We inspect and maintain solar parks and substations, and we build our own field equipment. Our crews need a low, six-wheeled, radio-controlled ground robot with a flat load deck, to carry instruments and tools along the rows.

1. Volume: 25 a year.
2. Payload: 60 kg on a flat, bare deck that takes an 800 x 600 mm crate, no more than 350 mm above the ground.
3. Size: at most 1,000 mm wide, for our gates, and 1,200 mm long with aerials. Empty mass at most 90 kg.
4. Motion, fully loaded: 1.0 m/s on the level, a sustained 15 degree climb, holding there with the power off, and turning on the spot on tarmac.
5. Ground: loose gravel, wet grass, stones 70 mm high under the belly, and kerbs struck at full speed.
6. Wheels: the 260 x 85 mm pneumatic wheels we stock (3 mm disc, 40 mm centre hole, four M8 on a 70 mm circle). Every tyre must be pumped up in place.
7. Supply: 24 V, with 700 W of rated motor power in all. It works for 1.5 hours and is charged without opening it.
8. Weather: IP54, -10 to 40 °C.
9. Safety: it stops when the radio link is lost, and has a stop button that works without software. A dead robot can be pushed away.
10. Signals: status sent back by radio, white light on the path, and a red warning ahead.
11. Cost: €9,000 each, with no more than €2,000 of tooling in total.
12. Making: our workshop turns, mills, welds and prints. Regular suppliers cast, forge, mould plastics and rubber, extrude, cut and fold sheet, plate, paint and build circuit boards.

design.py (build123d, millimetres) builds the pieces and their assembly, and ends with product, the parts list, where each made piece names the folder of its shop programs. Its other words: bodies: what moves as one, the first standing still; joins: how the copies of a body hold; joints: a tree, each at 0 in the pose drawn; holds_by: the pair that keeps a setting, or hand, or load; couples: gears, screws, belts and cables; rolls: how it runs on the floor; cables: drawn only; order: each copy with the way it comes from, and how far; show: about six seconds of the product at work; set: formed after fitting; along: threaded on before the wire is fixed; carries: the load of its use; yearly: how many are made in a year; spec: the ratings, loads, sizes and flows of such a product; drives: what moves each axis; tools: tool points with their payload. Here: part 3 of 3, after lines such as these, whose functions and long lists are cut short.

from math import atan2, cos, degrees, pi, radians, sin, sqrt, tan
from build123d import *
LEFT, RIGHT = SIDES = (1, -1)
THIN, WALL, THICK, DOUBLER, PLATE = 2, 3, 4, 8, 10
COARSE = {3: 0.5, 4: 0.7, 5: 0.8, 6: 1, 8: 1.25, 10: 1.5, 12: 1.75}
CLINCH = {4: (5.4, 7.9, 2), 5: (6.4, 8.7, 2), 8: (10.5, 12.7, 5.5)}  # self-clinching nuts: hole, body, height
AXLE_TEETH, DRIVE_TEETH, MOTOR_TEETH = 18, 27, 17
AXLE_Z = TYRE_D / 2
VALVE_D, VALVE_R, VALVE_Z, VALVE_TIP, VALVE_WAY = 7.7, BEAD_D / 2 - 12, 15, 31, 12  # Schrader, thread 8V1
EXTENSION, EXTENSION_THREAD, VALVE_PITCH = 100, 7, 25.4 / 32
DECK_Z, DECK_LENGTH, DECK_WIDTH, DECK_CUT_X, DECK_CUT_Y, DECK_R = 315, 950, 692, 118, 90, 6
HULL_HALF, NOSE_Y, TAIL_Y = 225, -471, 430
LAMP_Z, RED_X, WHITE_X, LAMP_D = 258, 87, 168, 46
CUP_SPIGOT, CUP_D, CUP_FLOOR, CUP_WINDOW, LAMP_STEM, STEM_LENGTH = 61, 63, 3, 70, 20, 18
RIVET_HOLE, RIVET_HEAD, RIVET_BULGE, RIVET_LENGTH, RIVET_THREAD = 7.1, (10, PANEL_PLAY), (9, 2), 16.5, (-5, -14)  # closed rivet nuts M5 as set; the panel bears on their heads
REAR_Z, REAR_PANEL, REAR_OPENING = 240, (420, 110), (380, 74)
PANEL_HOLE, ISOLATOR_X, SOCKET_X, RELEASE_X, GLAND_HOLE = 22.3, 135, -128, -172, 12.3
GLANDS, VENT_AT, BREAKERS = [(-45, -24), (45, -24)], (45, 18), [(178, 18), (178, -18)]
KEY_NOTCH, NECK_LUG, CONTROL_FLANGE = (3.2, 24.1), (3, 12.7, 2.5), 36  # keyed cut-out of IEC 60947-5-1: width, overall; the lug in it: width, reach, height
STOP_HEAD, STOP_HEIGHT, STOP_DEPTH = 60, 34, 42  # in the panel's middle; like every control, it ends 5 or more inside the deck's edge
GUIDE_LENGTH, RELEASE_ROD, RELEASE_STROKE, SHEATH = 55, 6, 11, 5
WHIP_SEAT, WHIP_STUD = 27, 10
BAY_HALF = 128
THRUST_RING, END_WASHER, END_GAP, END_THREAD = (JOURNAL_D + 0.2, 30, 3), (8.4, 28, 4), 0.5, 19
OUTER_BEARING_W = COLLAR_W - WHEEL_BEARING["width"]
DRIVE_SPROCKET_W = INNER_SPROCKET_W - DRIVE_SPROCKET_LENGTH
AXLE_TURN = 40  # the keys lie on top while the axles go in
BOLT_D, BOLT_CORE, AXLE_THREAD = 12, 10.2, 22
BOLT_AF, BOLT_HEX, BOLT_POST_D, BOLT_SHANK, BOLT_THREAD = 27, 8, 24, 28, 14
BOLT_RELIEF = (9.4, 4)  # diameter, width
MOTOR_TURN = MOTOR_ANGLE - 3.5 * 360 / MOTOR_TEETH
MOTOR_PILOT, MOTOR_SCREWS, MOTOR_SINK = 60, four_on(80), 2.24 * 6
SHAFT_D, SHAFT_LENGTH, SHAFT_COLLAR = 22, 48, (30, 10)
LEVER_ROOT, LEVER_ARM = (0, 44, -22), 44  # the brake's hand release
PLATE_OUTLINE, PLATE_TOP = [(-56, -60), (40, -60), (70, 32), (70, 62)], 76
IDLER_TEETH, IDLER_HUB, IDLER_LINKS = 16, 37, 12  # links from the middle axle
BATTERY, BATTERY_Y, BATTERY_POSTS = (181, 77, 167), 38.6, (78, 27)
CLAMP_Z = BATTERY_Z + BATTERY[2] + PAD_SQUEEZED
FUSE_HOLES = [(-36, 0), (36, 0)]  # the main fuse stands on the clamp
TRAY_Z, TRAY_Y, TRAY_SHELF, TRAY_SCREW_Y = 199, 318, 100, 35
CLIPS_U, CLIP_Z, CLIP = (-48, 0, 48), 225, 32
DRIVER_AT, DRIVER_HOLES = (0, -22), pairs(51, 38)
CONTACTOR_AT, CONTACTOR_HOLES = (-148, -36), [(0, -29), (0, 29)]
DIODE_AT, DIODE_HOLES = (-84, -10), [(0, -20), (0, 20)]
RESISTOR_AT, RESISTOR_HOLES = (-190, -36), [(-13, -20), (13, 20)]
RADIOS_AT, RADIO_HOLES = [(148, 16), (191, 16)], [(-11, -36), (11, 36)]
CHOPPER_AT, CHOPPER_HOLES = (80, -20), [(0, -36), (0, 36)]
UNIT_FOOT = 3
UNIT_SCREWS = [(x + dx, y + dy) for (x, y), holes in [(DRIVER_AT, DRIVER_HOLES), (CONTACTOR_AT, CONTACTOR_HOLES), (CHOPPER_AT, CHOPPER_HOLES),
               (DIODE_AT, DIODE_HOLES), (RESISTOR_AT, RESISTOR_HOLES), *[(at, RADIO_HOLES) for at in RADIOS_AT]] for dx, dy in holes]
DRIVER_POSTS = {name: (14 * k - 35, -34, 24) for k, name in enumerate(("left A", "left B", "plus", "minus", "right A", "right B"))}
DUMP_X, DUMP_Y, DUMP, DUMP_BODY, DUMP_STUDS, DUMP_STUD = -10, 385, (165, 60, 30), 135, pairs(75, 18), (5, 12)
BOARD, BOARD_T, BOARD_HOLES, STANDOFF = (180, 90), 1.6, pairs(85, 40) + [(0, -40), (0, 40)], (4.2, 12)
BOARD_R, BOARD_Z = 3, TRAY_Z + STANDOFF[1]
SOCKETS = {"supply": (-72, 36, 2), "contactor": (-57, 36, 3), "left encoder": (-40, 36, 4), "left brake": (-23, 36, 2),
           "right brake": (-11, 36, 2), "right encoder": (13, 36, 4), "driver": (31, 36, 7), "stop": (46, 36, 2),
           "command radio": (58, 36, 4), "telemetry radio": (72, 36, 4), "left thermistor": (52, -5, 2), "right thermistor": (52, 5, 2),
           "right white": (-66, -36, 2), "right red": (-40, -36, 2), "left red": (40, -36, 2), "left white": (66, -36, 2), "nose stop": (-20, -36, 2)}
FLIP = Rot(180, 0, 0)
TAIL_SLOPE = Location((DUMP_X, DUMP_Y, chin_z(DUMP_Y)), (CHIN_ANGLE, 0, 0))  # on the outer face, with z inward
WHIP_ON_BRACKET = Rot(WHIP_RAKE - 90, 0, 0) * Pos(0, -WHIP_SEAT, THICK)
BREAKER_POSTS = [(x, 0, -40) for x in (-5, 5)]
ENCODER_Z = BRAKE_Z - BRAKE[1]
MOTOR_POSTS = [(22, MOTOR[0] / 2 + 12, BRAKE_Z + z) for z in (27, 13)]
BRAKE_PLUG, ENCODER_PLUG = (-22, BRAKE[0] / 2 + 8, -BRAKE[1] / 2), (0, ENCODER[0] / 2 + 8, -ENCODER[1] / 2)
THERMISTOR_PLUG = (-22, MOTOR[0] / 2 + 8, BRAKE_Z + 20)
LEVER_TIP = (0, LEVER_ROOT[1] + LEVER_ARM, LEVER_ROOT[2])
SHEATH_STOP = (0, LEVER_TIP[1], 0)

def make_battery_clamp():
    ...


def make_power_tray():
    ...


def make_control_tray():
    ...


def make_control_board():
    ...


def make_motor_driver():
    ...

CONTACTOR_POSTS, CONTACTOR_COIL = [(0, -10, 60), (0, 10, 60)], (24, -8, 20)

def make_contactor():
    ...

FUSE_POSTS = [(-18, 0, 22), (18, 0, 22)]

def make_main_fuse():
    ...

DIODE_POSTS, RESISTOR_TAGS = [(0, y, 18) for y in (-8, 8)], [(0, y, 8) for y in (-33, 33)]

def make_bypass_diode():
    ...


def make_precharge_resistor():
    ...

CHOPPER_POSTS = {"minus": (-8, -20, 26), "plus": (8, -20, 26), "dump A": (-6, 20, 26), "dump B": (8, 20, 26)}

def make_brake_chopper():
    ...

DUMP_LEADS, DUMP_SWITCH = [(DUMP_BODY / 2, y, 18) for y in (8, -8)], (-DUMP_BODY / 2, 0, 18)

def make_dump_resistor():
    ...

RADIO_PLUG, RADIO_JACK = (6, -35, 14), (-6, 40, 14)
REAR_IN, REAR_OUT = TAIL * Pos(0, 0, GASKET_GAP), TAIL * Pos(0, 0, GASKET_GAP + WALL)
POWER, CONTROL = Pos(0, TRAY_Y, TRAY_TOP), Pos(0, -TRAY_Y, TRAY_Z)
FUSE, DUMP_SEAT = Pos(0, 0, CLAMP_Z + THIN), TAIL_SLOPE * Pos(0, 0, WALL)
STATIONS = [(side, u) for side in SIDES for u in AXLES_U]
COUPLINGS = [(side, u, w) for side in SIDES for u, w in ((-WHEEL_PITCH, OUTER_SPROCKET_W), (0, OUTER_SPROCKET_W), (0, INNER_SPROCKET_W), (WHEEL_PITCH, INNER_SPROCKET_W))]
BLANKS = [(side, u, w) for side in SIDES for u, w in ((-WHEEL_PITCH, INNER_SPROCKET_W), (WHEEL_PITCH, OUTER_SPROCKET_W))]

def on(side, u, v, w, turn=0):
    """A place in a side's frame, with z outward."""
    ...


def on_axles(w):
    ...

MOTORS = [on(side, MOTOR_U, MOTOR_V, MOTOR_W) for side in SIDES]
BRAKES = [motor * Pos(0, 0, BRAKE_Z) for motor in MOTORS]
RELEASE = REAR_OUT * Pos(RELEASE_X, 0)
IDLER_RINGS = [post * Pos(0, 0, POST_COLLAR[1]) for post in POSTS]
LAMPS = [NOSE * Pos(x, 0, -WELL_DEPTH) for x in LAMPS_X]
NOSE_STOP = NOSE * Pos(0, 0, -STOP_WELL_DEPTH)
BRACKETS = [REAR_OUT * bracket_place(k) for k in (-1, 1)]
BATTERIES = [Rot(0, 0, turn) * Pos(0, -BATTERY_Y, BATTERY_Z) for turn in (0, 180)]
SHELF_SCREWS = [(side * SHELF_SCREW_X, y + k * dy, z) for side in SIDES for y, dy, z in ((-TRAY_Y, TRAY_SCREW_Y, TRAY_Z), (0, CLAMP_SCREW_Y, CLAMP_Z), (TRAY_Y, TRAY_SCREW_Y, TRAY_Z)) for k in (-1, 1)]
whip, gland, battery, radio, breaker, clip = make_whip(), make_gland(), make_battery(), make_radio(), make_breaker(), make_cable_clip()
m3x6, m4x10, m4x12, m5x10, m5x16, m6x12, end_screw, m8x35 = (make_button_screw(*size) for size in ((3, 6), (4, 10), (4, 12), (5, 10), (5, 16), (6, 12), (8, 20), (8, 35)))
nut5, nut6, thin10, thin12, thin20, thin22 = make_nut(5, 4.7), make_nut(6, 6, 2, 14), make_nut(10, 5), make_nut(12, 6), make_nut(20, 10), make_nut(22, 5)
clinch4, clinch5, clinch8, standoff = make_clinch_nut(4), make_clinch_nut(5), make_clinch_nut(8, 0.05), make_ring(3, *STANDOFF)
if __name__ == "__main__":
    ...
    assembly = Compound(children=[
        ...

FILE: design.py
        Pos(0, 0, CLAMP_Z) * make_battery_clamp(),  # Battery clamp-1
        POWER * Pos(0, 0, -WALL) * make_power_tray(),  # Power tray-1
        CONTROL * make_control_tray(),  # Control tray-1
        *[Pos(x, y, z + (THIN if z == CLAMP_Z else WALL)) * m5x10 for x, y, z in SHELF_SCREWS],  # Tray screw
        POWER * Pos(*DRIVER_AT) * make_motor_driver(),  # Motor driver-1
        POWER * Pos(*CONTACTOR_AT) * make_contactor(),  # Contactor-1
        FUSE * make_main_fuse(),  # Main fuse-1
        POWER * Pos(*DIODE_AT) * make_bypass_diode(),  # Bypass diode-1
        POWER * Pos(*RESISTOR_AT) * make_precharge_resistor(),  # Precharge resistor-1
        POWER * Pos(*CHOPPER_AT) * make_brake_chopper(),  # Brake chopper-1
        DUMP_SEAT * make_dump_resistor(),  # Dump resistor-1
        *[DUMP_SEAT * Pos(*at, UNIT_FOOT) * nut5 for at in DUMP_STUDS],  # Resistor nut
        POWER * Pos(*RADIOS_AT[0]) * radio,  # Radio-1
        POWER * Pos(*RADIOS_AT[1]) * radio,  # Telemetry radio-1
        *[POWER * Pos(*at, UNIT_FOOT) * m4x10 for at in UNIT_SCREWS],  # Unit screw
        *[FUSE * Pos(*at, UNIT_FOOT) * m4x10 for at in FUSE_HOLES],  # Unit screw
        *[CONTROL * Pos(*at) * standoff for at in BOARD_HOLES],  # Standoff
        Pos(0, -TRAY_Y, BOARD_Z) * make_control_board(),  # Control board-1
        *[Pos(x, y - TRAY_Y, BOARD_Z + BOARD_T) * m3x6 for x, y in BOARD_HOLES],  # Board screw
        *[on(side, u, CLIP_Z - AXLE_Z, BAY_HALF) * FLIP * clip for side in SIDES for u in CLIPS_U],  # Cable clip
    ])


# ---------------------------------------------------------------- harness

def lead(d, finish, *corners, bend=3.6):
    """A cable along straight runs, bent at each corner to a radius of so many diameters."""
    corners = [Vector(c) for c in corners]
    ways = [(b - a).normalized() for a, b in zip(corners, corners[1:])]
    points = [(corners[0], ways[0])]
    for corner, a, b in zip(corners[1:], ways, ways[1:]):
        back = bend * d * tan(radians(a.get_angle(b)) / 2)
        points += [(corner - a * back, a), (corner + b * back, b)]
    points.append((corners[-1], ways[-1]))
    return {"d": d, "finish": finish, "through": [["frame", list(p), list(way)] for p, way in points]}


def spot(place, point):
    return (place * Pos(*point)).position


def rise(point, z):
    """From a terminal straight up to a height."""
    return [point, Vector(point.X, point.Y, z)]


def drop(point, z):
    return rise(point, z)[::-1]


def lane(x, z, *ys):
    return [(x, y, z) for y in ys]


def socket(name):
    x, y, _ = SOCKETS[name]
    return Vector(x, y - TRAY_Y, BOARD_Z + BOARD_T)


RED, BLACK, GREY = "red rubber", "black rubber", "grey rubber"
BATTERY_WIRE, MOTOR_WIRE, THIN_WIRE, CORD, COAX = 5.5, 4.5, 2.8, 4, 3  # 6, 4 and 1.5 mm2; sheathed cores; double-screened RG316
front_plus, front_minus, rear_plus, rear_minus = (spot(place, (k * BATTERY_POSTS[0], -BATTERY_POSTS[1], BATTERY[2])) for place in BATTERIES for k in (-1, 1))
fuse_rear, fuse_front = (spot(FUSE, (x, k * 5, z - 2)) for k, (x, _, z) in zip((1, -1), FUSE_POSTS))
contactor_out, contactor_in, coil = (spot(POWER * Pos(*CONTACTOR_AT), post) for post in (*CONTACTOR_POSTS, CONTACTOR_COIL))
charge_out, charge_in, switched_in, board_feed = (spot(REAR_IN * Pos(*at), post) for at in BREAKERS for post in BREAKER_POSTS)
anode, cathode = (spot(POWER * Pos(*DIODE_AT), post) for post in DIODE_POSTS)
resistor_out, resistor_in = (spot(POWER * Pos(*RESISTOR_AT), tag) for tag in RESISTOR_TAGS)
isolator_in, isolator_out = (spot(REAR_IN, (ISOLATOR_X + x, 0, -52)) for x in (-12, 12))
charge_plus, charge_minus = (spot(REAR_OUT, (SOCKET_X + x, 0, -26)) for x in (4, -4))
driver = {name: spot(POWER * Pos(*DRIVER_AT), post) for name, post in DRIVER_POSTS.items()}
driver_input, release_switch = spot(POWER * Pos(*DRIVER_AT), (28, 24, 26)), spot(RELEASE, (0, 10, -42))
stop_in, stop_out, stop_on = (spot(REAR_IN, at) for at in ((0, 0, -STOP_DEPTH), (-15, 8, -35), (15, -6, -22)))
nose_stop = spot(NOSE_STOP, (0, 0, -CUP_FLOOR - STOP_DEPTH))
chopper = {name: spot(POWER * Pos(*CHOPPER_AT), post) + Vector(0, 0, -4) for name, post in CHOPPER_POSTS.items()}
dump_a, dump_b, dump_switch = (spot(DUMP_SEAT, at) for at in (*DUMP_LEADS, DUMP_SWITCH))
left_thermistor, right_thermistor = (spot(place, THERMISTOR_PLUG) for place in MOTORS)
left_a, left_b, right_a, right_b = (spot(place, post) for place in MOTORS for post in MOTOR_POSTS)
left_brake, right_brake = (spot(place, BRAKE_PLUG) for place in BRAKES)
left_encoder, right_encoder = (spot(place * Pos(0, 0, ENCODER_Z), ENCODER_PLUG) for place in MOTORS)
radio_plugs, radio_jacks = ([spot(POWER * Pos(*at), point) for at in RADIOS_AT] for point in (RADIO_PLUG, RADIO_JACK))
OVER_BOARD, BEHIND_TRAY = 236, 410


def lamp_lead(place, name):
    stem, plug = spot(place, (0, 0, -STEM_LENGTH)), socket(name)
    return lead(CORD, BLACK, stem, stem + Vector(0, 22 if abs(stem.X) < WHITE_X else 18, 0), *drop(plug, 250))


def release_cable(k, *corners):
    """A Bowden sheath from the handle's guide to its stop on a brake, and the wire in it, from the handle to the lever."""
    start, stop, tip = spot(RELEASE, (8 * k - 4, 0, -GUIDE_LENGTH)), spot(BRAKES[k], SHEATH_STOP), spot(BRAKES[k], LEVER_TIP)
    sheath = lead(SHEATH, BLACK, start, start + Vector(0, -50, 0), *corners, (corners[-1][0], stop.Y, stop.Z), stop, bend=9)
    (_, *first), *middle, last = sheath["through"]
    return [sheath, {"d": 1.5, "finish": "stainless steel", "through": [["brake release", *first], *middle, last, [LEVERS[k], list(tip), last[2]]]}]


def antenna_lead(k, y):
    """From a radio along the rear wall, out through a gland and up into a whip's stud."""
    jack, gland_at = radio_jacks[k], spot(REAR_OUT, (*GLANDS[1 - k], 0))
    stud, below = (spot(BRACKETS[1 - k] * WHIP_ON_BRACKET, (0, 0, z)) for z in (-14, -46))
    x, z = gland_at.X, gland_at.Z
    return lead(COAX, BLACK, jack, (jack.X, y, z), (x, y, z), (x, TAIL_Y + 42, z), (x, TAIL_Y + 42, below.Z), below, stud)

# ---------------------------------------------------------------- product

def ids(name, *numbers):
    return [f"{name}-{n}" for n in numbers]


def run(name, first, last):
    return ids(name, *range(first, last + 1))


def made(name, material, finish, **more):
    return {name: {"folder": name.lower().replace(" ", "_"), "material": material, "finish": finish, **more}}


def bought(name, sold_as, finish, material, grams, *threads):
    return {name: {"bought": sold_as, "finish": finish, "material": material, "grams": grams, **({"threads": list(threads)} if threads else {})}}


def thread(male, d, start, end, pitch=None):
    return {"male": male, "d": d, "pitch": pitch or COARSE[d], "from": list(start), "to": list(end)}


def put(copies, way, travel):
    return {"put": copies, "from": list(way), "travel": travel}


def put_along(copies, *moves):
    return {"put": copies, "path": [list(move) for move in moves]}


def axis_of(place):
    return list(place.z_axis.direction)


UP, DOWN, AHEAD, BEHIND = (0, 0, 1), (0, 0, -1), (0, -1, 0), (0, 1, 0)
SHEET, BAR, OLIVE, BARE = "aluminium 5052-H32", "aluminium 6061-T6", "#8b866c paint", "aluminium"
WHEEL_UNIT = "pneumatic wheel 3.00-4 (260 x 85), diamond tread, with tube and steel rim, 2 bar"
MOTOR_UNIT = ("DC gear motor 24 V 350 W, 28:1, 120 rpm, 23.5 Nm rated, 40 Nm peak, 22 mm shaft for 1900 N radial at its middle, "
              "with spring-applied 1 Nm brake, hand release lever, Hall encoder and 10k thermistor at the brushes")
IDLER_UNIT = "idler sprocket ANSI 35, 16 teeth, hardened, with sealed ball bearing 12 x 32 x 10"
RELEASE_UNIT = "pull handle for two Bowden cables, 11 mm stroke, spring return, without lock, sealed, keyed 22 mm neck, with NC switch 24 V 6 A"
WHITE_UNIT, RED_UNIT = "white LED lamp 12 V 3 W, IP67", "red LED lamp 12 V 1 W, IP67"
NOSE_STOP_UNIT = "emergency stop switch, keyed 22 mm neck, 40 mm head, latching, NC, 24 V 6 A, IP65"
STOP_UNIT, ISOLATOR_UNIT = "emergency stop switch, keyed 22 mm neck, 60 mm palm head, latching, NC, 24 V 6 A, IP65", "battery isolator switch 48 V 100 A, keyed 22 mm neck, IP65"
WHIP_THREAD, NECK_THREAD = thread(True, WHIP_STUD, (0, 0, 0), (0, 0, -14), 1), thread(True, 22, (0, 0, -NECK_LUG[2]), (0, 0, -14), 1.5)
LAMP_THREAD = thread(True, LAMP_STEM, (0, 0, -1), (0, 0, -STEM_LENGTH), 1.5)
VALVE_NUT = thread(False, VALVE_D, (0, 0, 0), (0, 0, EXTENSION_THREAD), VALVE_PITCH)
AXES = ["left front", "left middle", "left rear", "right rear", "right middle", "right front"]
IDLER_AXES = ["left front idler", "left rear idler", "right rear idler", "right front idler"]
MOTOR_AXES = ["left motor", "right motor"]
LEVERS = ["left brake lever", "right brake lever"]
SPROCKET_AXLE, BLANK_AXLE = ([STATIONS.index((side, u)) + 1 for side, u, _ in places] for places in (COUPLINGS, BLANKS))
SIDE_WALLS = ["Left side wall-1", "Right side wall-1"]


def wheel(n):
    return [f"{part}-{n}" for part in ("Rim", "Inner tube", "Tyre")]


def bearing(name, n):
    return [f"{name} bearing {ring} ring-{n}" for ring in ("outer", "inner")]


def stack(n):
    """What sits on an axle between its bearings, from the outside in: each sprocket with its key."""
    layers = [(w, [f"Sprocket key-{k + 1}", f"Coupling sprocket-{k + 1}"]) for k, (_, _, w) in enumerate(COUPLINGS) if SPROCKET_AXLE[k] == n]
    if n in BLANK_AXLE:
        k = BLANK_AXLE.index(n)
        layers += [(BLANKS[k][2], [f"Sprocket spacer-{k + 1}"]), (DRIVE_SPROCKET_W, [f"End spacer-{k + 1}"])]
    else:
        layers.append((DRIVE_SPROCKET_W, [f"Drive key-{n // 3 + 1}", f"Drive sprocket-{n // 3 + 1}"]))
    return [f"Bearing spacer-{n}", *[copy for _, copies in sorted(layers, reverse=True) for copy in copies]]


def station(n):
    """All that turns with one axle."""
    parts = ("Axle", "Wheel bearing inner ring", "Inner bearing inner ring", "Thrust ring", "End washer", "End screw", "V-ring", "Inner cover", "Hub spacer",
             "Hub key", "Hub", "Valve extension", "Hub washer", "Hub spring washer", "Axle bolt", "Hub cover", "Hub screw")
    return [*[f"{part}-{n}" for part in parts], *stack(n), *[copy for k in (n, n + 6) for copy in (*wheel(k), f"Valve cap-{k}", *run("Wheel screw", 4 * k - 3, 4 * k))]]


def housing_nuts(k):
    return run("Clinch nut M5", 12 * k + 13, 12 * k + 24) + run("Clinch nut M8", 3 * k + 1, 3 * k + 3)


def hull_steps():
    """Clinch nuts and studs are pressed into the loose, folded sheets, and plugged for welding and coating. The bearing seats are bored in the welded hull;
    the rivet nuts are set from outside once it is coated."""
    steps = [{"put": ["Tub-1"]}, put(run("Blind nut M4", 1, 8), AHEAD, 15), put(run("Resistor stud", 1, 4), axis_of(TAIL_SLOPE * FLIP), 15), put(["Battery tray-1"], UP, 250)]
    for k, side in enumerate(SIDES):
        steps += [{"group": f"inner wall {k + 1}", "steps": [{"put": [f"Inner wall-{k + 1}"]}, put(run("Clinch nut M5", 6 * k + 1, 6 * k + 6), DOWN, 10), put(housing_nuts(k), (side, 0, 0), 10)]},
                  put([f"@inner wall {k + 1}"], UP, 250), put(run("Idler bulkhead", 2 * k + 1, 2 * k + 2), (side, 0, 0), 20)]
    for k, side in enumerate(SIDES):
        steps += [{"group": f"side wall {k + 1}", "steps": [{"put": [SIDE_WALLS[k]]}, put(run("Bearing doubler", 3 * k + 1, 3 * k + 3), (-side, 0, 0), 20)]},
                  put([f"@side wall {k + 1}"], (side, 0, 0), 40)]
    return steps + [put(run("Cross strap", 1, 2), UP, 70), *[put(run("Blind nut M5", 3 * k + 1, 3 * k + 3), (side, 0, 0), 20) for k, side in enumerate(SIDES)]]


def key_way(side, turn):
    return (0, side * cos(radians(turn)), sin(radians(turn)))


def axle_steps(k, side):
    """Each axle is built up on the bench and goes in from outside; only the drive sprocket waits for it in the hull."""
    out, inward, axles = (side, 0, 0), (-side, 0, 0), range(3 * k + 1, 3 * k + 4)
    steps = [put_along(ids("Inner housing", *axles), (-side * 10, 0, 0), (0, 0, 15), (-side * 30, 0, 0), (0, 0, 220)), put(run("Housing screw", 12 * k + 1, 12 * k + 12), inward, 40),
             put_along([f"Drive sprocket-{k + 1}"], (side * 20, 0, 0), (0, 0, 230))]
    for n in axles:
        bench = [{"put": [f"Axle-{n}"]}, put([f"Bearing cover-{n}"], inward, 150), put([f"Bearing shim-{n}"], inward, 150), put(bearing("Wheel", n), inward, 150),
                 put([f"Bearing housing-{n}"], inward, 150), put([f"Housing seal-{n}"], inward, 150)]
        bench += [put([copy], key_way(side, AXLE_TURN), 40) if "key" in copy else put([copy], inward, 130) for copy in stack(n) if copy != f"Drive sprocket-{k + 1}"]
        steps += [{"group": f"{AXES[n - 1]} axle", "steps": bench}, put([f"@{AXES[n - 1]} axle"], out, 150)]
    steps += [put(run("Bearing screw", 12 * k + 1, 12 * k + 12), out, 40), put_along(ids("Thrust ring", *axles), (-side * 40, 0, 0), (0, 0, 230))]
    steps += [put_along(bearing("Inner", n), (-side * 40, 0, 0), (0, 0, 230)) for n in axles]
    return steps + [put_along(ids(part, *axles), (-side * 40, 0, 0), (0, 0, 230)) for part in ("End washer", "End screw")]


def drive_steps(k, side):
    """The motor is built up on the bench and tilted in. It hangs on its pivot screw while the chain is closed, and is then jacked and clamped."""
    out, inward, m = (side, 0, 0), (-side, 0, 0), k + 1
    bench = [{"put": [f"{part}-{m}" for part in ("Gearmotor", "Gearmotor shaft", "Motor brake", "Brake lever", "Motor encoder")]}, put([f"Motor plate-{m}"], out, 55),
             put(run("Motor screw", 4 * m - 3, 4 * m), out, 60), put([f"Motor spacer-{m}"], out, 55), put([f"Motor key-{m}"], key_way(side, MOTOR_TURN), 90),
             put([f"Motor sprocket-{m}"], out, 35), put([f"End washer-{m + 6}"], out, 10), put([f"End screw-{m + 6}"], out, 25)]
    tilt = {"at": list(spot(MOTORS[k], (0, PLATE_TOP, PLATE))), "axis": [0, side, 0], "angle": 36}
    steps = [{"group": MOTOR_AXES[k], "steps": bench}, {**put_along([f"@{MOTOR_AXES[k]}"], (-side * 4, 0, 0), (0, side * 10, 0), (0, 0, 250)), "turn": tilt},
             *[put_along([f"{part}-{3 * m - 2}"], (-side * 40, 0, 0), (0, 0, 150)) for part in ("Clamp washer", "Clamp screw")]]
    # Each chain is laid round its sprockets open and closed with a master link
    steps += [{"put": [chain], "in_place": "wound"} for chain in (f"Drive chain-{m}", *run("Coupling chain", 2 * m - 1, 2 * m))]
    steps += [put_along([f"Jack sleeve-{m}"], (-side * 40, 0, 0), (0, 0, 150)), put([f"Jack nut-{m}"], UP, 100), put([f"Jack screw-{m}"], UP, 120),
              *[put_along(ids(part, 3 * m - 1, 3 * m), (-side * 40, 0, 0), (0, -side * 50, 0), (0, 0, 230)) for part in ("Clamp washer", "Clamp screw")]]
    for n, toward in ((2 * m - 1, side), (2 * m, -side)):  # each idler is pushed down on its chain by hand, and clamped
        bench = [{"put": [f"Idler slide-{n}"]}, put([f"Idler post-{n}"], inward, 10), put([f"Idler-{n}", f"Idler inner ring-{n}"], inward, 15),
                 put([f"Idler washer-{n}"], inward, 10), put([f"Idler screw-{n}"], inward, 40)]
        steps += [{"group": IDLER_AXES[n - 1], "steps": bench}, put_along([f"@{IDLER_AXES[n - 1]}"], (0, 0, 11), (0, -toward * 25, 0), (0, 0, 170)),
                  *[put_along(ids(part, 2 * n + 5, 2 * n + 6), (0, toward * 30, 0), (0, 0, 100)) for part in ("Clamp washer", "Clamp screw")]]
    return steps


def wheel_steps(k, side):
    out, inward, axles = (side, 0, 0), (-side, 0, 0), range(3 * k + 1, 3 * k + 4)
    steps = [put(ids(part, *axles), out, 180) for part in ("V-ring", "Inner cover", "Hub spacer")]
    steps.append(put(ids("Hub key", *axles), key_way(side, AXLE_TURN), 15))
    for n in axles:
        steps += [{"group": f"{AXES[n - 1]} wheels", "steps": [{"put": [f"Hub-{n}"]}, put(wheel(n), inward, 60), put(run("Wheel screw", 4 * n - 3, 4 * n), inward, 60),
                                                               put(wheel(n + 6), out, 60), put(run("Wheel screw", 4 * n + 21, 4 * n + 24), out, 60),
                                                               put([f"Valve extension-{n}"], out, 120), put(ids("Valve cap", n, n + 6), out, 25)]},
                  put([f"@{AXES[n - 1]} wheels"], out, 160)]
    return steps + [put(ids(part, *axles), out, 70) for part in ("Hub washer", "Hub spring washer", "Axle bolt", "Hub cover", "Hub screw")]


def whip_steps(k, whip):
    whip_axis = axis_of(BRACKETS[k] * WHIP_ON_BRACKET)
    return [put([whip], whip_axis, 25), put([f"Antenna nut-{k + 1}"], [-c for c in whip_axis], 20)]


product = {
    "name": "Six-wheeled skid-steer ground robot",
    "yearly": 25,
    "pieces": {
        **{k: v for name in ("Tub", "Left side wall", "Right side wall", "Inner wall", "Bearing doubler", "Idler bulkhead", "Battery tray", "Light panel", "Rear panel", "Antenna bracket")
           for k, v in made(name, SHEET, OLIVE).items()},
        **made("Cross strap", "aluminium 6063-T6", OLIVE),
        **made("Deck rib", "aluminium 6063-T6", "#c3c7d2 paint"),
        **made("Lamp cup", BAR, OLIVE),
        **made("Stop cup", BAR, OLIVE),
        **made("Deck", SHEET, "#c3c7d2 paint"),
        **made("Hub cover", SHEET, "#8f8d7e paint"),
        **made("Inner cover", SHEET, "#8f8d7e paint"),
        **made("Name plate", "acrylic", "#2463c2 plastic"),
        **{k: v for name in ("Deck gasket", "Light gasket", "Rear gasket", "Tray pad", "Lip pad", "Clamp pad") for k, v in made(name, "foam", "black rubber").items()},
        **{k: v for name in ("Motor plate", "Battery clamp", "Power tray", "Control tray") for k, v in made(name, SHEET, BARE).items()},
        **made("Axle", "alloy steel 42CrMo4", "zinc steel"),  # bar bought quenched and tempered
        **{k: v for name in ("Hub", "Bearing housing", "Inner housing", "Hub spacer", "Bearing spacer", "Sprocket spacer", "End spacer", "Motor spacer", "Idler slide") for k, v in made(name, BAR, BARE).items()},
        **made("Bearing cover", "stainless steel 304", "stainless steel"),
        **made("Axle bolt", "alloy steel 42CrMo4", "zinc steel", threads=[thread(True, BOLT_D, (0, 0, -BOLT_RELIEF[1]), (0, 0, -BOLT_SHANK))]),
        **made("Idler post", "stainless steel 303", "stainless steel"),
        **made("Control board", "FR4", "green plastic"),

        **bought("Tyre", WHEEL_UNIT, "#2a2a2c rubber", "rubber NR", 580),
        **bought("Inner tube", WHEEL_UNIT, "black rubber", "rubber", 120, thread(True, VALVE_D, (VALVE_R, 0, VALVE_TIP - EXTENSION_THREAD), (VALVE_R, 0, VALVE_TIP), VALVE_PITCH)),
        **bought("Rim", WHEEL_UNIT, "#8f8d7e paint", "steel DC01", 360),
        **bought("Valve extension", "rigid tyre valve extension 100 mm, 8V1", "nickel", "brass C360", 25, VALVE_NUT,
                 thread(True, VALVE_D, (0, 0, EXTENSION - EXTENSION_THREAD), (0, 0, EXTENSION), VALVE_PITCH)),
        **bought("Valve cap", "tyre valve cap 8V1", "black plastic", "PA6", 0.5, VALVE_NUT),
        **bought("V-ring", "V-ring shaft seal VA-32, NBR", "black rubber", "rubber NBR", 3),
        **bought("Coupling sprocket", "finished-bore sprocket ANSI 35, 18 teeth, hardened, bore 25 H7 with keyway, 20 long", "blackened steel", "steel C45", 175),
        **bought("Drive sprocket", "finished-bore sprocket ANSI 35, 27 teeth, hardened, bore 25 H7 with keyway, 28 long", "blackened steel", "steel C45", 425),
        **bought("Motor sprocket", "finished-bore sprocket ANSI 35, 17 teeth, hardened, bore 22 H7 with keyway, 25 long", "blackened steel", "steel C45", 195),
        **bought("Idler", IDLER_UNIT, "blackened steel", "steel C45", 75),
        **bought("Idler inner ring", IDLER_UNIT, "steel", "bearing steel 100Cr6", 12),
        **bought("Coupling chain", "roller chain ANSI 35, 76 links with master link", "blackened steel", "steel C45", 240),
        **bought("Drive chain", "roller chain ANSI 35, 52 links with master link", "blackened steel", "steel C45", 165),
        **bought("Sprocket key", "parallel key DIN 6885 B 8x7, cut to 19.5", "steel", "steel C45", 9),
        **bought("Drive key", "parallel key DIN 6885 AB 8x7x28", "steel", "steel C45", 12),
        **bought("Hub key", "parallel key DIN 6885 A 8x7x50", "steel", "steel C45", 21),
        **bought("Motor key", "parallel key DIN 6885 B 6x6x22", "steel", "steel C45", 6),
        **bought("Gearmotor", MOTOR_UNIT, "black paint", "steel", 4800, *[thread(False, 6, (x, y, 0), (x, y, -14)) for x, y in MOTOR_SCREWS]),
        **bought("Gearmotor shaft", MOTOR_UNIT, "steel", "alloy steel 42CrMo4", 260, thread(False, 8, (0, 0, SHAFT_LENGTH), (0, 0, SHAFT_LENGTH - END_THREAD))),
        **bought("Motor brake", MOTOR_UNIT, "zinc steel", "steel", 600),
        **bought("Brake lever", MOTOR_UNIT, "zinc steel", "steel", 20),
        **bought("Motor encoder", MOTOR_UNIT, "black plastic", "PA6", 30),
        **bought("Release guide", RELEASE_UNIT, "black plastic", "PA6-GF30", 45, NECK_THREAD),
        **bought("Release handle", RELEASE_UNIT, "yellow plastic", "stainless steel 304", 30),
        **bought("Battery", "LiFePO4 battery 12.8 V 20 Ah, 181 x 77 x 167, 40 A, 80 A peak, for series use, with protection circuit (BMS) and thermistor", "dark grey plastic", "ABS", 2800),
        **bought("Motor driver", "two-channel DC motor driver 24 V 60 A a channel, with heat sink, current limit, enable input, and current and fault outputs", BARE, "aluminium", 400),
        **bought("Contactor", "DC contactor 100 A, coil 24 V 7 W, with mirror contact", "black plastic", "PBT-GF30 V0", 240),
        **bought("Bypass diode", "diode module 100 V 60 A, insulated base", "black plastic", "PBT-GF30 V0", 35),
        **bought("Precharge resistor", "wirewound resistor 47 ohm 50 W in aluminium housing", "gold", "aluminium", 35),
        **bought("Brake chopper", "shunt regulator (brake chopper) for 24 V drives, self-powered, on at 30.5 V, 35 A", "black paint", "aluminium", 80),
        **bought("Dump resistor", "braking resistor 1 ohm 200 W in aluminium housing, 165 x 60 x 30, with NC thermal switch 120 C", BARE, "aluminium", 400),
        **bought("Main fuse", "MIDI fuse 50 A 32 V in its holder", "red plastic", "PBT-GF30 V0", 50),
        **{k: v for name, amps in (("Charge breaker", 8), ("Control breaker", 3)) for k, v in bought(
            name, f"push-to-reset thermal circuit breaker {amps} A 32 V, sealed, M12 neck", "black plastic", "PBT-GF30 V0", 18, thread(True, 12, (0, 0, 0), (0, 0, 11), 1.5)).items()},
        # The links lie in different bands, each behind its own filter, since the whips stand only 156 apart
        **bought("Radio", "radio modem 433 MHz with SAW filter, 12 V 1 W, serial, with failsafe", "blue paint", "aluminium", 70),
        **bought("Telemetry radio", "radio modem 869.5 MHz with SAW filter, 12 V 1 W, serial", "grey paint", "aluminium", 70),
        **bought("Whip antenna", "collinear whip antenna 433 MHz, sleeved, stud base", "#c8705a plastic", "stainless spring steel 301", 60, WHIP_THREAD),
        **bought("Telemetry whip", "collinear whip antenna 868 MHz, sleeved, stud base", "#c8705a plastic", "stainless spring steel 301", 60, WHIP_THREAD),
        **bought("White lamp", WHITE_UNIT, "chrome", "aluminium", 40, LAMP_THREAD),
        **bought("Clear lens", WHITE_UNIT, "#e4eef0 plastic", "PC", 8),
        **bought("Red lamp", RED_UNIT, "black plastic", "PC", 25, LAMP_THREAD),
        **bought("Red lens", RED_UNIT, "#a8202c plastic", "PC", 10),
        **bought("Stop button", STOP_UNIT, "red plastic", "PA6", 50, NECK_THREAD),
        **bought("Stop contact", STOP_UNIT, "black plastic", "PA6", 25, thread(False, 22, (0, 0, 0), (0, 0, -12), 1.5)),
        **bought("Nose stop button", NOSE_STOP_UNIT, "red plastic", "PA6", 40, NECK_THREAD),
        **bought("Nose stop contact", NOSE_STOP_UNIT, "black plastic", "PA6", 25, thread(False, 22, (0, 0, 0), (0, 0, -12), 1.5)),
        **bought("Isolator", ISOLATOR_UNIT, "black plastic", "PA6-GF30", 130, thread(True, 22, (0, 0, NECK_LUG[2]), (0, 0, 14), 1.5), thread(False, 4, (0, 0, 24), (0, 0, 15))),
        **bought("Isolator handle", ISOLATOR_UNIT, "red plastic", "PA6", 10),
        **bought("Charge socket", "two-pole charging socket 24 V 10 A with cap, keyed 22 mm neck, IP67", "black plastic", "PA6", 25, NECK_THREAD),
        **bought("Panel nut", "panel nut M22x1.5", "nickel", "brass C360", 9, thread(False, 22, (0, 0, 0), (0, 0, 5), 1.5)),
        **bought("Vent", "membrane vent plug M12x1.5, IP67", "black plastic", "PA6", 3, thread(True, 12, (0, 0, 0), (0, 0, -10), 1.5)),
        **bought("Cable clip", "self-adhesive cable clip 32 mm", "white plastic", "PA6", 4),
        **bought("Cable gland", "cable gland M12x1.5 for cables of 2 to 5 mm, IP68", "black plastic", "PA6", 4, thread(True, 12, (0, 0, 0), (0, 0, -10), 1.5)),
        **bought("Weld stud", "wide-flange weld stud M6x12, AlMg3", BARE, "aluminium 5052-H32", 1.5, thread(True, 6, (0, 0, 0), (0, 0, -12))),
        **bought("Deck stud", "concealed-head self-clinching stud M6x16", "stainless steel", "stainless steel 303", 4.5, thread(True, 6, (0, 0, 0), (0, 0, -16))),
        **bought("Deck stop", "spacer 6.4 x 12 x 2", "stainless steel", "stainless steel 304", 1.3),
        **bought("Flange nut", "flanged nylon-insert nut DIN 6926 M6, zinc flake", "zinc steel", "steel", 3.5, thread(False, 6, (0, 0, 0), (0, 0, 6))),
        **bought("Blind nut M4", "closed-end self-clinching nut M4", "stainless steel", "stainless steel 303", 1.5, thread(False, 4, (0, 0, -0.9), (0, 0, 6.1))),
        "Blind nut M5": {"bought": "closed-end blind rivet nut M5, knurled, flat head with sealant under it", "finish": "stainless steel", "material": "stainless steel 304", "grams": 3, "set": True,
                         "threads": [thread(False, 5, *[(0, 0, z) for z in RIVET_THREAD])]},
        **bought("Gasket stop", "spacer 4.3 x 8 x 2", "stainless steel", "stainless steel 304", 0.6),
        **bought("Clinch nut M8", "self-clinching nut M8 with knurled ring", "zinc steel", "steel", 3.5, thread(False, 8, (0, 0, -0.9), (0, 0, CLINCH[8][2]))),
        **bought("Clamp washer", "thick washer DIN 6340 M8", "blackened steel", "steel C45", 11),
        **bought("Hub washer", "thick washer DIN 6340 M12", "stainless steel", "stainless steel 304", 33),
        **bought("Hub spring washer", "conical spring washer DIN 6796 M12, zinc flake", "zinc steel", "spring steel", 12),
        **bought("End washer", "shaft end washer 8.4 x 28 x 4", "zinc steel", "steel C45", 18),
        **bought("Idler washer", "shaft end washer 8.4 x 18 x 4", "zinc steel", "steel C45", 6),
        **bought("Thrust ring", "spacer ring 20 x 30 x 3", "steel", "steel C45", 9),
        **bought("Bearing shim", "shim ring DIN 988 42x52x1", "steel", "steel DC01", 6),
        **bought("Jack sleeve", "spacer 8.2 x 12 x 9.5", "zinc steel", "steel", 4.5),
        **{name: {"bought": standard, "finish": "stainless steel"} for name, standard in (("Hub screw", "ISO7380 M6x12"), ("Bearing screw", "ISO4762 M5x30"))},
        **{name: {"bought": standard} for name, standard in {
            "Wheel bearing outer ring": "BEARING 6205", "Wheel bearing inner ring": "BEARING 6205", "Inner bearing outer ring": "BEARING 6004", "Inner bearing inner ring": "BEARING 6004",
            "Clinch nut M4": "CLINCH M4", "Clinch nut M5": "CLINCH M5", "Standoff": "STANDOFF M3x12", "Resistor stud": "STUD M5x12", "Resistor nut": "ISO4032 M5",
            "Lamp seal": "ORING 24x2", "Panel seal": "ORING 28x2", "Gland seal": "ORING 12x1.5", "Breaker seal": "ORING 12x1.5", "Housing seal": "ORING 58x2",
            "Cover screw": "ISO7380 M4x12", "Unit screw": "ISO7380 M4x10", "Panel screw": "ISO7380 M5x16", "Tray screw": "ISO7380 M5x10", "End screw": "ISO7380 M8x20",
            "Board screw": "ISO7380 M3x6", "Wheel screw": "ISO4762 M8x16", "Idler screw": "ISO7380 M8x35", "Motor screw": "ISO10642 M6x20", "Clamp screw": "ISO4762 M8x25",
            "Housing screw": "ISO4762 M5x12", "Jack screw": "ISO4762 M5x30", "Jack nut": "ISO4032 M5", "Antenna nut": "ISO4035 M10x1", "Gland nut": "ISO4035 M12x1.5",
            "Breaker nut": "ISO4035 M12x1.5", "Lamp nut": "ISO4035 M20x1.5"}.items()},
    },
    "bodies": {
        "frame": ["Tub-1"],
        **{name: station(k + 1) for k, name in enumerate(AXES)},
        **{name: [*[f"{part}-{k + 1}" for part in ("Gearmotor shaft", "Motor spacer", "Motor key", "Motor sprocket")], f"End washer-{k + 7}", f"End screw-{k + 7}"] for k, name in enumerate(MOTOR_AXES)},
        **{name: [f"Brake lever-{k + 1}"] for k, name in enumerate(LEVERS)},
        "brake release": ["Release handle-1"],
        **{name: [f"Idler-{k + 1}"] for k, name in enumerate(IDLER_AXES)},
    },
    "joins": [
        # TIG welds, tight all round the hull, the doublers and the cups; the inner walls are stitched, clear of their nuts. The beads, which also fill the rim's four corners, are left off
        *[["Tub-1", copy, "weld"] for copy in (*SIDE_WALLS, *run("Inner wall", 1, 2), "Battery tray-1")],
        *[[f"Bearing doubler-{n + 1}", SIDE_WALLS[n // 3], "weld"] for n in range(6)],
        *[[strap, wall, "weld"] for strap in run("Cross strap", 1, 2) for wall in (*SIDE_WALLS, *run("Inner wall", 1, 2))],
        *[[cup, "Light panel-1", "weld"] for cup in (*run("Lamp cup", 1, 4), "Stop cup-1")],
        *[["Deck-1", rib, "weld"] for rib in run("Deck rib", 1, 2)],
        *[["Light panel-1", stud, "weld"] for stud in run("Weld stud", 1, 8)],
        *[[f"Idler bulkhead-{n + 1}", wall, "weld"] for n in range(4) for wall in (f"Inner wall-{n // 2 + 1}", SIDE_WALLS[n // 2])],
        *[[f"Blind nut M5-{n + 1}", SIDE_WALLS[n // 3], "stake"] for n in range(6)],
        # Clinched: the sheet flows into a groove behind a knurl
        *[[copy, sheet, "press"] for copies, sheet in (
            (run("Deck stud", 1, 8), "Deck-1"), (run("Blind nut M4", 1, 8) + run("Resistor stud", 1, 4), "Tub-1"), (run("Blind nut M4", 9, 12), "Rear panel-1"),
            (run("Clinch nut M4", 1, 16), "Power tray-1"), (run("Clinch nut M4", 17, 18), "Battery clamp-1"),
            (run("Clinch nut M5", 1, 6) + housing_nuts(0), "Inner wall-1"), (run("Clinch nut M5", 7, 12) + housing_nuts(1), "Inner wall-2"),
            (run("Standoff", 1, 6), "Control tray-1")) for copy in copies],
        # Stretched over the axle by hand
        *[[f"V-ring-{n}", f"Axle-{n}", "press"] for n in range(1, 7)],
        # self-adhesive
        ["Name plate-1", "Rear panel-1", "glue"], ["Light gasket-1", "Tub-1", "glue"], *[["Deck gasket-1", wall, "glue"] for wall in ("Tub-1", *SIDE_WALLS)],
        ["Tray pad-1", "Battery tray-1", "glue"], ["Clamp pad-1", "Battery clamp-1", "glue"], *[[pad, "Battery tray-1", "glue"] for pad in run("Lip pad", 1, 4)],
        *[[f"Cable clip-{n + 1}", f"Inner wall-{n // 3 + 1}", "glue"] for n in range(6)],
    ],
    "joints": [
        *[{"name": name, "type": "hinge", "on": "frame", "moves": name, "at": list(place.position), "axis": [1, 0, 0]}
          for name, place in (*zip(AXES, on_axles(OUTER_BEARING_W)), *zip(MOTOR_AXES, MOTORS), *zip(IDLER_AXES, IDLER_RINGS))],
        # Held out, the handle keeps both brakes open, and its switch breaks the stop circuit; the spring that draws it back is left off
        {"name": "brake release", "type": "slide", "on": "frame", "moves": "brake release", "at": list(RELEASE.position), "axis": list(BEHIND), "range": [0, RELEASE_STROKE],
         "holds_by": ["Release handle-1", "Release guide-1"]},
        *[{"name": name, "type": "hinge", "on": "frame", "moves": name, "at": list(spot(place, LEVER_ROOT)), "axis": [0, side, 0], "range": [0, 15]}
          for name, place, side in zip(LEVERS, BRAKES, SIDES)],
    ],
    "couples": [couple for k, middle in enumerate(AXES[1::3]) for couple in (
        {"follows": LEVERS[k], "drive": "brake release", "cable": True, "ratio": degrees(1 / LEVER_ARM)},
        {"follows": MOTOR_AXES[k], "drive": middle, "between": [f"Motor sprocket-{k + 1}", f"Drive sprocket-{k + 1}"], "belt": f"Drive chain-{k + 1}", "ratio": DRIVE_TEETH / MOTOR_TEETH},
        {"follows": AXES[3 * k], "drive": middle, "between": ids("Coupling sprocket", 4 * k + 1, 4 * k + 2), "belt": f"Coupling chain-{2 * k + 1}"},
        {"follows": AXES[3 * k + 2], "drive": middle, "between": ids("Coupling sprocket", 4 * k + 4, 4 * k + 3), "belt": f"Coupling chain-{2 * k + 2}"},
        # An idler meshes with the back of its chain
        *[{"follows": IDLER_AXES[n], "drive": middle, "between": [f"Idler-{n + 1}", f"Coupling sprocket-{4 * k + 2 + n % 2}"], "belt": f"Coupling chain-{n + 1}", "crossed": True,
           "ratio": -AXLE_TEETH / IDLER_TEETH}
          for n in (2 * k, 2 * k + 1)])],
    # 23.5 Nm x 27 / 17, less the chain's loss; 120 rpm x 17 / 27 is 75 rpm, or 1.0 m/s. Each brake holds 44 Nm at the wheels
    "drives": [{"joint": middle, "by": [f"Gearmotor-{k + 1}", f"Gearmotor shaft-{k + 1}"], "rated": 35, "peak": 60, "speed": 450, "brake": True} for k, middle in enumerate(AXES[1::3])],
    # It also steers by running its sides at different speeds
    "rolls": {"along": [0, -1, 0], "wheels": [[name, f"Tyre-{k + 1}", f"Tyre-{k + 7}"] for k, name in enumerate(AXES)]},
    "tools": [{"on": "Deck-1", "at": [0, 0, DECK_Z], "payload_kg": 60}],
    "carries": [{"on": ["Deck-1"], "newtons": 600}],
    # Rails:
    #   battery, 24 V, 36 A rated, 62 A peak: two batteries in series, with the main fuse of 50 A in their link > isolator > contactor > driver, in 6 mm2
    #     across the contactor: 47 ohm, which charges the driver before the contact closes, and a diode, which passes braking current back when it is open
    #     across the driver: the brake chopper, which from 30.5 V, when the batteries refuse charge, switches the dump resistor of 1 ohm onto the bus, in 4 mm2:
    #     930 W for a stop from full speed, 150 W for good down 15 degrees, laden
    #   control, 24 V, 1.6 A, breaker of 3 A: isolator's switched stud > control breaker > control board; back to the driver's minus
    #   12 V, 1 A, and 5 V, 0.1 A: converters on the control board
    #   charging, 29 V, 4 A, breaker of 8 A: socket > charge breaker > isolator's battery stud; back to the rear battery's minus
    # Loads:
    #   each motor, 18 A rated, limited to 31 A: its channel of the driver, two leads of 4 mm2
    #   each motor's thermistor: board input, two cores; by it and the driver's current outputs the board derates the motor, and stops it after 3 s of stall
    #   each brake, 24 V 0.4 A: fed through the stop buttons, switched by the board, two cores
    #   contactor's coil, 0.3 A: likewise, and a third core from its mirror contact, by which the board finds a welded contact
    #   both stop buttons, the brake release's switch and the dump resistor's thermal switch, in series: two cores from the board to the nose and two to the tail; open, each drops the contactor, the driver's enable and the brakes' coils
    #   each encoder, 5 V: board input, four cores; driver's pulse and enable inputs, current and fault outputs: board, seven cores
    #   each lamp, 12 V: board output, two cores; command radio (433 MHz) and telemetry radio (869.5 MHz), 12 V: each a serial port of the board, four cores, and coax to its whip
    # The leads' ring lugs and plugs are left off
    "cables": [
        lead(BATTERY_WIRE, RED, *rise(front_minus, fuse_front.Z), fuse_front + Vector(0, -45, 0), fuse_front),
        lead(BATTERY_WIRE, RED, *rise(rear_plus, fuse_rear.Z), fuse_rear + Vector(0, 45, 0), fuse_rear),
        lead(BATTERY_WIRE, RED, front_plus + Vector(-6, 0, -4), (-110, -64, 253), *lane(-110, 236, -25, 120), *lane(-110, 251, 170, 245), *lane(-110, REAR_Z, 275, 325),
             (isolator_in.X, 355, REAR_Z), isolator_in),
        lead(BATTERY_WIRE, RED, isolator_out, (isolator_out.X, 348, REAR_Z), (isolator_out.X, 336, 288), *drop(contactor_in, 288)),
        lead(BATTERY_WIRE, RED, *rise(contactor_out, 286), *drop(driver["plus"], 286)),
        lead(BATTERY_WIRE, BLACK, *rise(rear_minus, 290), (-20, 140, 250), (driver["minus"].X, 190, 250), *drop(driver["minus"], 250)),
        lead(MOTOR_WIRE, RED, *rise(left_a, 236), (-102.5, -100, 236), (-102.5, 178, 236), (-60, 215, 246), *drop(driver["left B"], 246)),
        lead(MOTOR_WIRE, BLACK, *rise(left_b, 230), (-102.5, -112, 230), (-102.5, 195, 230), (-75, 230, 244), *drop(driver["left A"], 244)),
        lead(MOTOR_WIRE, RED, *rise(right_a, 246), *drop(driver["right A"], 246)),
        lead(MOTOR_WIRE, BLACK, *rise(right_b, 246), *drop(driver["right B"], 246)),
        *[lead(MOTOR_WIRE, RED, *rise(post, stud.Z - 4), stud + Vector(5, 0, -4)) for post, stud in ((anode, contactor_out), (cathode, contactor_in))],
        *[lead(THIN_WIRE, RED, tag, *rise(tag + Vector(0, k * 12, 0), stud.Z - 4), stud + Vector(-5, 0, -4))
          for tag, stud, k in ((resistor_out, contactor_out, -1), (resistor_in, contactor_in, 1))],
        *[lead(MOTOR_WIRE, finish, chopper[pole], (chopper[pole].X, y, chopper[pole].Z), (driver[pole].X, y, chopper[pole].Z), driver[pole] + Vector(0, -5, -2))
          for pole, finish, y in (("plus", RED, 225), ("minus", BLACK, 233))],
        *[lead(MOTOR_WIRE, RED, post, (post.X, BEHIND_TRAY, post.Z), (post.X, BEHIND_TRAY, 198), (post.X, end.Y, end.Z), end)
          for post, end in ((chopper["dump A"], dump_a), (chopper["dump B"], dump_b))],
        lead(THIN_WIRE, RED, isolator_out + Vector(0, 4, -4), (isolator_out.X, 378, switched_in.Z), (switched_in.X, 378, switched_in.Z), switched_in),
        lead(THIN_WIRE, RED, board_feed, board_feed + Vector(0, -37, 0), *lane(-114, 229, 335, -215), *drop(socket("supply"), OVER_BOARD)),
        lead(THIN_WIRE, BLACK, driver["minus"] + Vector(0, -5, -7.5), driver["minus"] + Vector(0, -28, -7.5), *lane(-104, 216, 200, -215),
             *drop(socket("supply") + Vector(4, 0, 0), OVER_BOARD - 8)),
        lead(THIN_WIRE, RED, charge_plus, charge_plus + Vector(0, -30, 0), (100, 366, 268), (-150, 366, 268), (charge_in.X, 366, charge_in.Z), charge_in),
        lead(THIN_WIRE, RED, charge_out, (charge_out.X, 378, charge_out.Z), (isolator_in.X, 378, charge_out.Z), isolator_in + Vector(0, 4, 4)),
        lead(THIN_WIRE, BLACK, charge_minus, charge_minus + Vector(0, -50, 0), (110, 320, 256), (60, 240, 256), (25, 180, 256), (0, 140, 266), (-45, rear_minus.Y, 264), rear_minus + Vector(5, 0, 1)),
        lead(CORD, GREY, *rise(socket("contactor"), OVER_BOARD), (-85, -225, 230), *lane(-112, 222, -190, 225), (-108, 255, 222), (-104, coil.Y, coil.Z), coil),
        lead(CORD, GREY, *rise(socket("left encoder"), OVER_BOARD), (-85, -200, 215), *drop(left_encoder, 210)),
        lead(CORD, GREY, *rise(socket("left brake"), OVER_BOARD), (-65, -200, 220), *drop(left_brake, 220)),
        lead(CORD, GREY, *rise(socket("right brake"), OVER_BOARD), *lane(102, 226, -180, 152), *drop(right_brake, 222)),
        lead(CORD, GREY, *rise(socket("right encoder"), OVER_BOARD), *lane(101, 218, -180, 100), *drop(right_encoder, 212)),
        lead(CORD, GREY, *rise(socket("left thermistor"), OVER_BOARD + 12), *drop(left_thermistor, OVER_BOARD + 12)),
        lead(CORD, GREY, *rise(socket("right thermistor"), OVER_BOARD + 12), (80, -220, OVER_BOARD + 12), (107.5, -170, 227), *lane(107.5, 218, -130, 185), *drop(right_thermistor, 222)),
        lead(CORD, GREY, *rise(socket("driver"), OVER_BOARD), *lane(108, 235, -196, 290), (70, driver_input.Y, 246), *drop(driver_input, 246)),
        lead(CORD, GREY, *rise(socket("stop"), OVER_BOARD), *lane(114, 235, -204, 335), (80, 362, stop_in.Z), (stop_in.X, 362, stop_in.Z), stop_in),
        lead(CORD, GREY, stop_out, stop_out + Vector(25, 0, 0), (75, stop_out.Y, 268), *drop(release_switch, 268)),
        lead(CORD, GREY, stop_on, (-94, stop_on.Y, stop_on.Z), (-94, stop_on.Y, 198), (-94, dump_switch.Y, dump_switch.Z), dump_switch),
        lead(CORD, GREY, *rise(socket("command radio"), OVER_BOARD), *lane(113, 226, -214, 250), (radio_plugs[0].X, 272, radio_plugs[0].Z), radio_plugs[0]),
        lead(CORD, GREY, *rise(socket("telemetry radio"), OVER_BOARD), *lane(113, 218, -226, 240), (radio_plugs[1].X, 256, radio_plugs[1].Z), radio_plugs[1]),
        *release_cable(0, *lane(104, 247, 225, -70)),
        *release_cable(1, (100, 252, 246), (0, 245, 234.5)),
        *[lamp_lead(place, name) for place, name in zip(LAMPS, ("right white", "right red", "left red", "left white"))],
        lead(CORD, GREY, nose_stop, nose_stop + Vector(0, 18, 0), *drop(socket("nose stop"), 250)),
        antenna_lead(0, 390), antenna_lead(1, 400),
    ],
    # Screws without a lock nut, the axle bolts and the antenna nuts get medium threadlocker; no join names it
    # Torques, Nm: flange nuts on the nose 2.5 and on the deck 4, bearing and housing screws 4, motor screws 8, end, clamp, idler and wheel screws 18, axle bolts 40
    "order": [
        *hull_steps(),
        *[step for steps in (axle_steps, drive_steps) for k, side in enumerate(SIDES) for step in steps(k, side)],
        *[put_along(run("Cable clip", 3 * k + 1, 3 * k + 3), (-side * (CLIP + 1), 0, 0), (0, 0, 110)) for k, side in enumerate(SIDES)],
        # The dump resistor lies on bare metal, on thermal paste
        *[put_along(copies, TAIL_SLOPE.z_axis.direction * 20, (0, -40, 0), (0, 0, 200)) for copies in (["Dump resistor-1"], run("Resistor nut", 1, 4))],
        {"group": "power tray", "steps": [{"put": ["Power tray-1"]}, put(run("Clinch nut M4", 1, 16), DOWN, 10),
                                          put(["Motor driver-1", "Contactor-1", "Brake chopper-1", "Bypass diode-1", "Precharge resistor-1", "Radio-1", "Telemetry radio-1"], UP, 70),
                                          put(run("Unit screw", 1, 16), UP, 70)]},
        put(["@power tray"], UP, 130),
        {"group": "control tray", "steps": [{"put": ["Control tray-1"]}, put(run("Standoff", 1, 6), DOWN, 20), put(["Control board-1"], UP, 20), put(run("Board screw", 1, 6), UP, 15)]},
        put(["@control tray"], UP, 130),
        put(["Tray pad-1"], UP, 240), put(run("Lip pad", 1, 4), UP, 240), put(["Battery-1"], UP, 240), put(["Battery-2"], UP, 240),
        {"group": "battery clamp", "steps": [{"put": ["Battery clamp-1"]}, put(run("Clinch nut M4", 17, 18), DOWN, 10), put(["Clamp pad-1"], DOWN, 15),
                                             put(["Main fuse-1"], UP, 30), put(run("Unit screw", 17, 18), UP, 30)]},
        put(["@battery clamp"], UP, 70), put(run("Tray screw", 1, 12), UP, 130),
        {"group": "nose", "steps": [{"put": ["Light panel-1"]}, put([*run("Lamp cup", 1, 4), "Stop cup-1"], BEHIND, 50), put(run("Weld stud", 1, 8), BEHIND, 40),
                                    put([*run("Lamp seal", 1, 4), "Panel seal-5"], AHEAD, 40), put(["Nose stop button-1"], AHEAD, 55),
                                    *[put([f"{lamp}-{n}", f"{lens}-{n}"], AHEAD, 55) for lamp, lens in (("White lamp", "Clear lens"), ("Red lamp", "Red lens")) for n in (1, 2)],
                                    put(run("Lamp nut", 1, 4), BEHIND, 25), put(["Nose stop contact-1"], BEHIND, 60)]},
        put(["Light gasket-1"], AHEAD, 20), put(["@nose"], AHEAD, 90), put_along(run("Flange nut", 9, 16), (0, 70, 0), (0, 0, 100)),
        put(run("Panel screw", 1, 3), (1, 0, 0), 20), put(run("Panel screw", 4, 6), (-1, 0, 0), 20),
        {"group": "tail", "steps": [{"put": ["Rear panel-1"]}, put(run("Blind nut M4", 9, 12), AHEAD, 15), put(["Name plate-1"], BEHIND, 15),
                                    put([*run("Panel seal", 1, 3), *run("Gland seal", 1, 3)], BEHIND, 10), put(["Panel seal-4", *run("Breaker seal", 1, 2)], AHEAD, 10),
                                    put(["Stop button-1", "Charge socket-1", "Vent-1", *run("Cable gland", 1, 2)], BEHIND, 40), put(["Release guide-1", "Release handle-1"], BEHIND, 65),
                                    put(["Stop contact-1", "Isolator-1", "Charge breaker-1", "Control breaker-1", *run("Panel nut", 2, 3), *run("Gland nut", 1, 3)], AHEAD, 60),
                                    put(["Panel nut-1", *run("Breaker nut", 1, 2)], BEHIND, 30), put(["Isolator handle-1"], BEHIND, 20), put(["Cover screw-13"], BEHIND, 20),
                                    put(run("Antenna bracket", 1, 2), BEHIND, 20), put(run("Cover screw", 9, 12), BEHIND, 50)]},
        put(["Rear gasket-1"], BEHIND, 20), put(run("Gasket stop", 1, 8), BEHIND, 20), put(["@tail"], BEHIND, 70), put(run("Cover screw", 1, 8), BEHIND, 20),
        {"group": "deck", "steps": [{"put": ["Deck-1"]}, put(run("Deck rib", 1, 2), DOWN, 30), put(run("Deck stud", 1, 8), DOWN, 20)]},
        put(["Deck gasket-1"], UP, 20), put(run("Deck stop", 1, 8), UP, 20), put(["@deck"], UP, 30), put(run("Flange nut", 1, 8), DOWN, 20),
        *[step for k, side in enumerate(SIDES) for step in wheel_steps(k, side)],
        *whip_steps(0, "Telemetry whip-1"), *whip_steps(1, "Whip antenna-1"),
    ],
    "show": [{"light": True, "seconds": 0.5}, {"move": {"roll": 1000}, "seconds": 2.5}, {"light": True, "seconds": 0.5}, {"move": {"roll": 0}, "seconds": 2.5}],
    "spec": {"grams": 70000, "size": [None, 875, 776], "volts": 24, "watts": 700, "ip": 54},
}
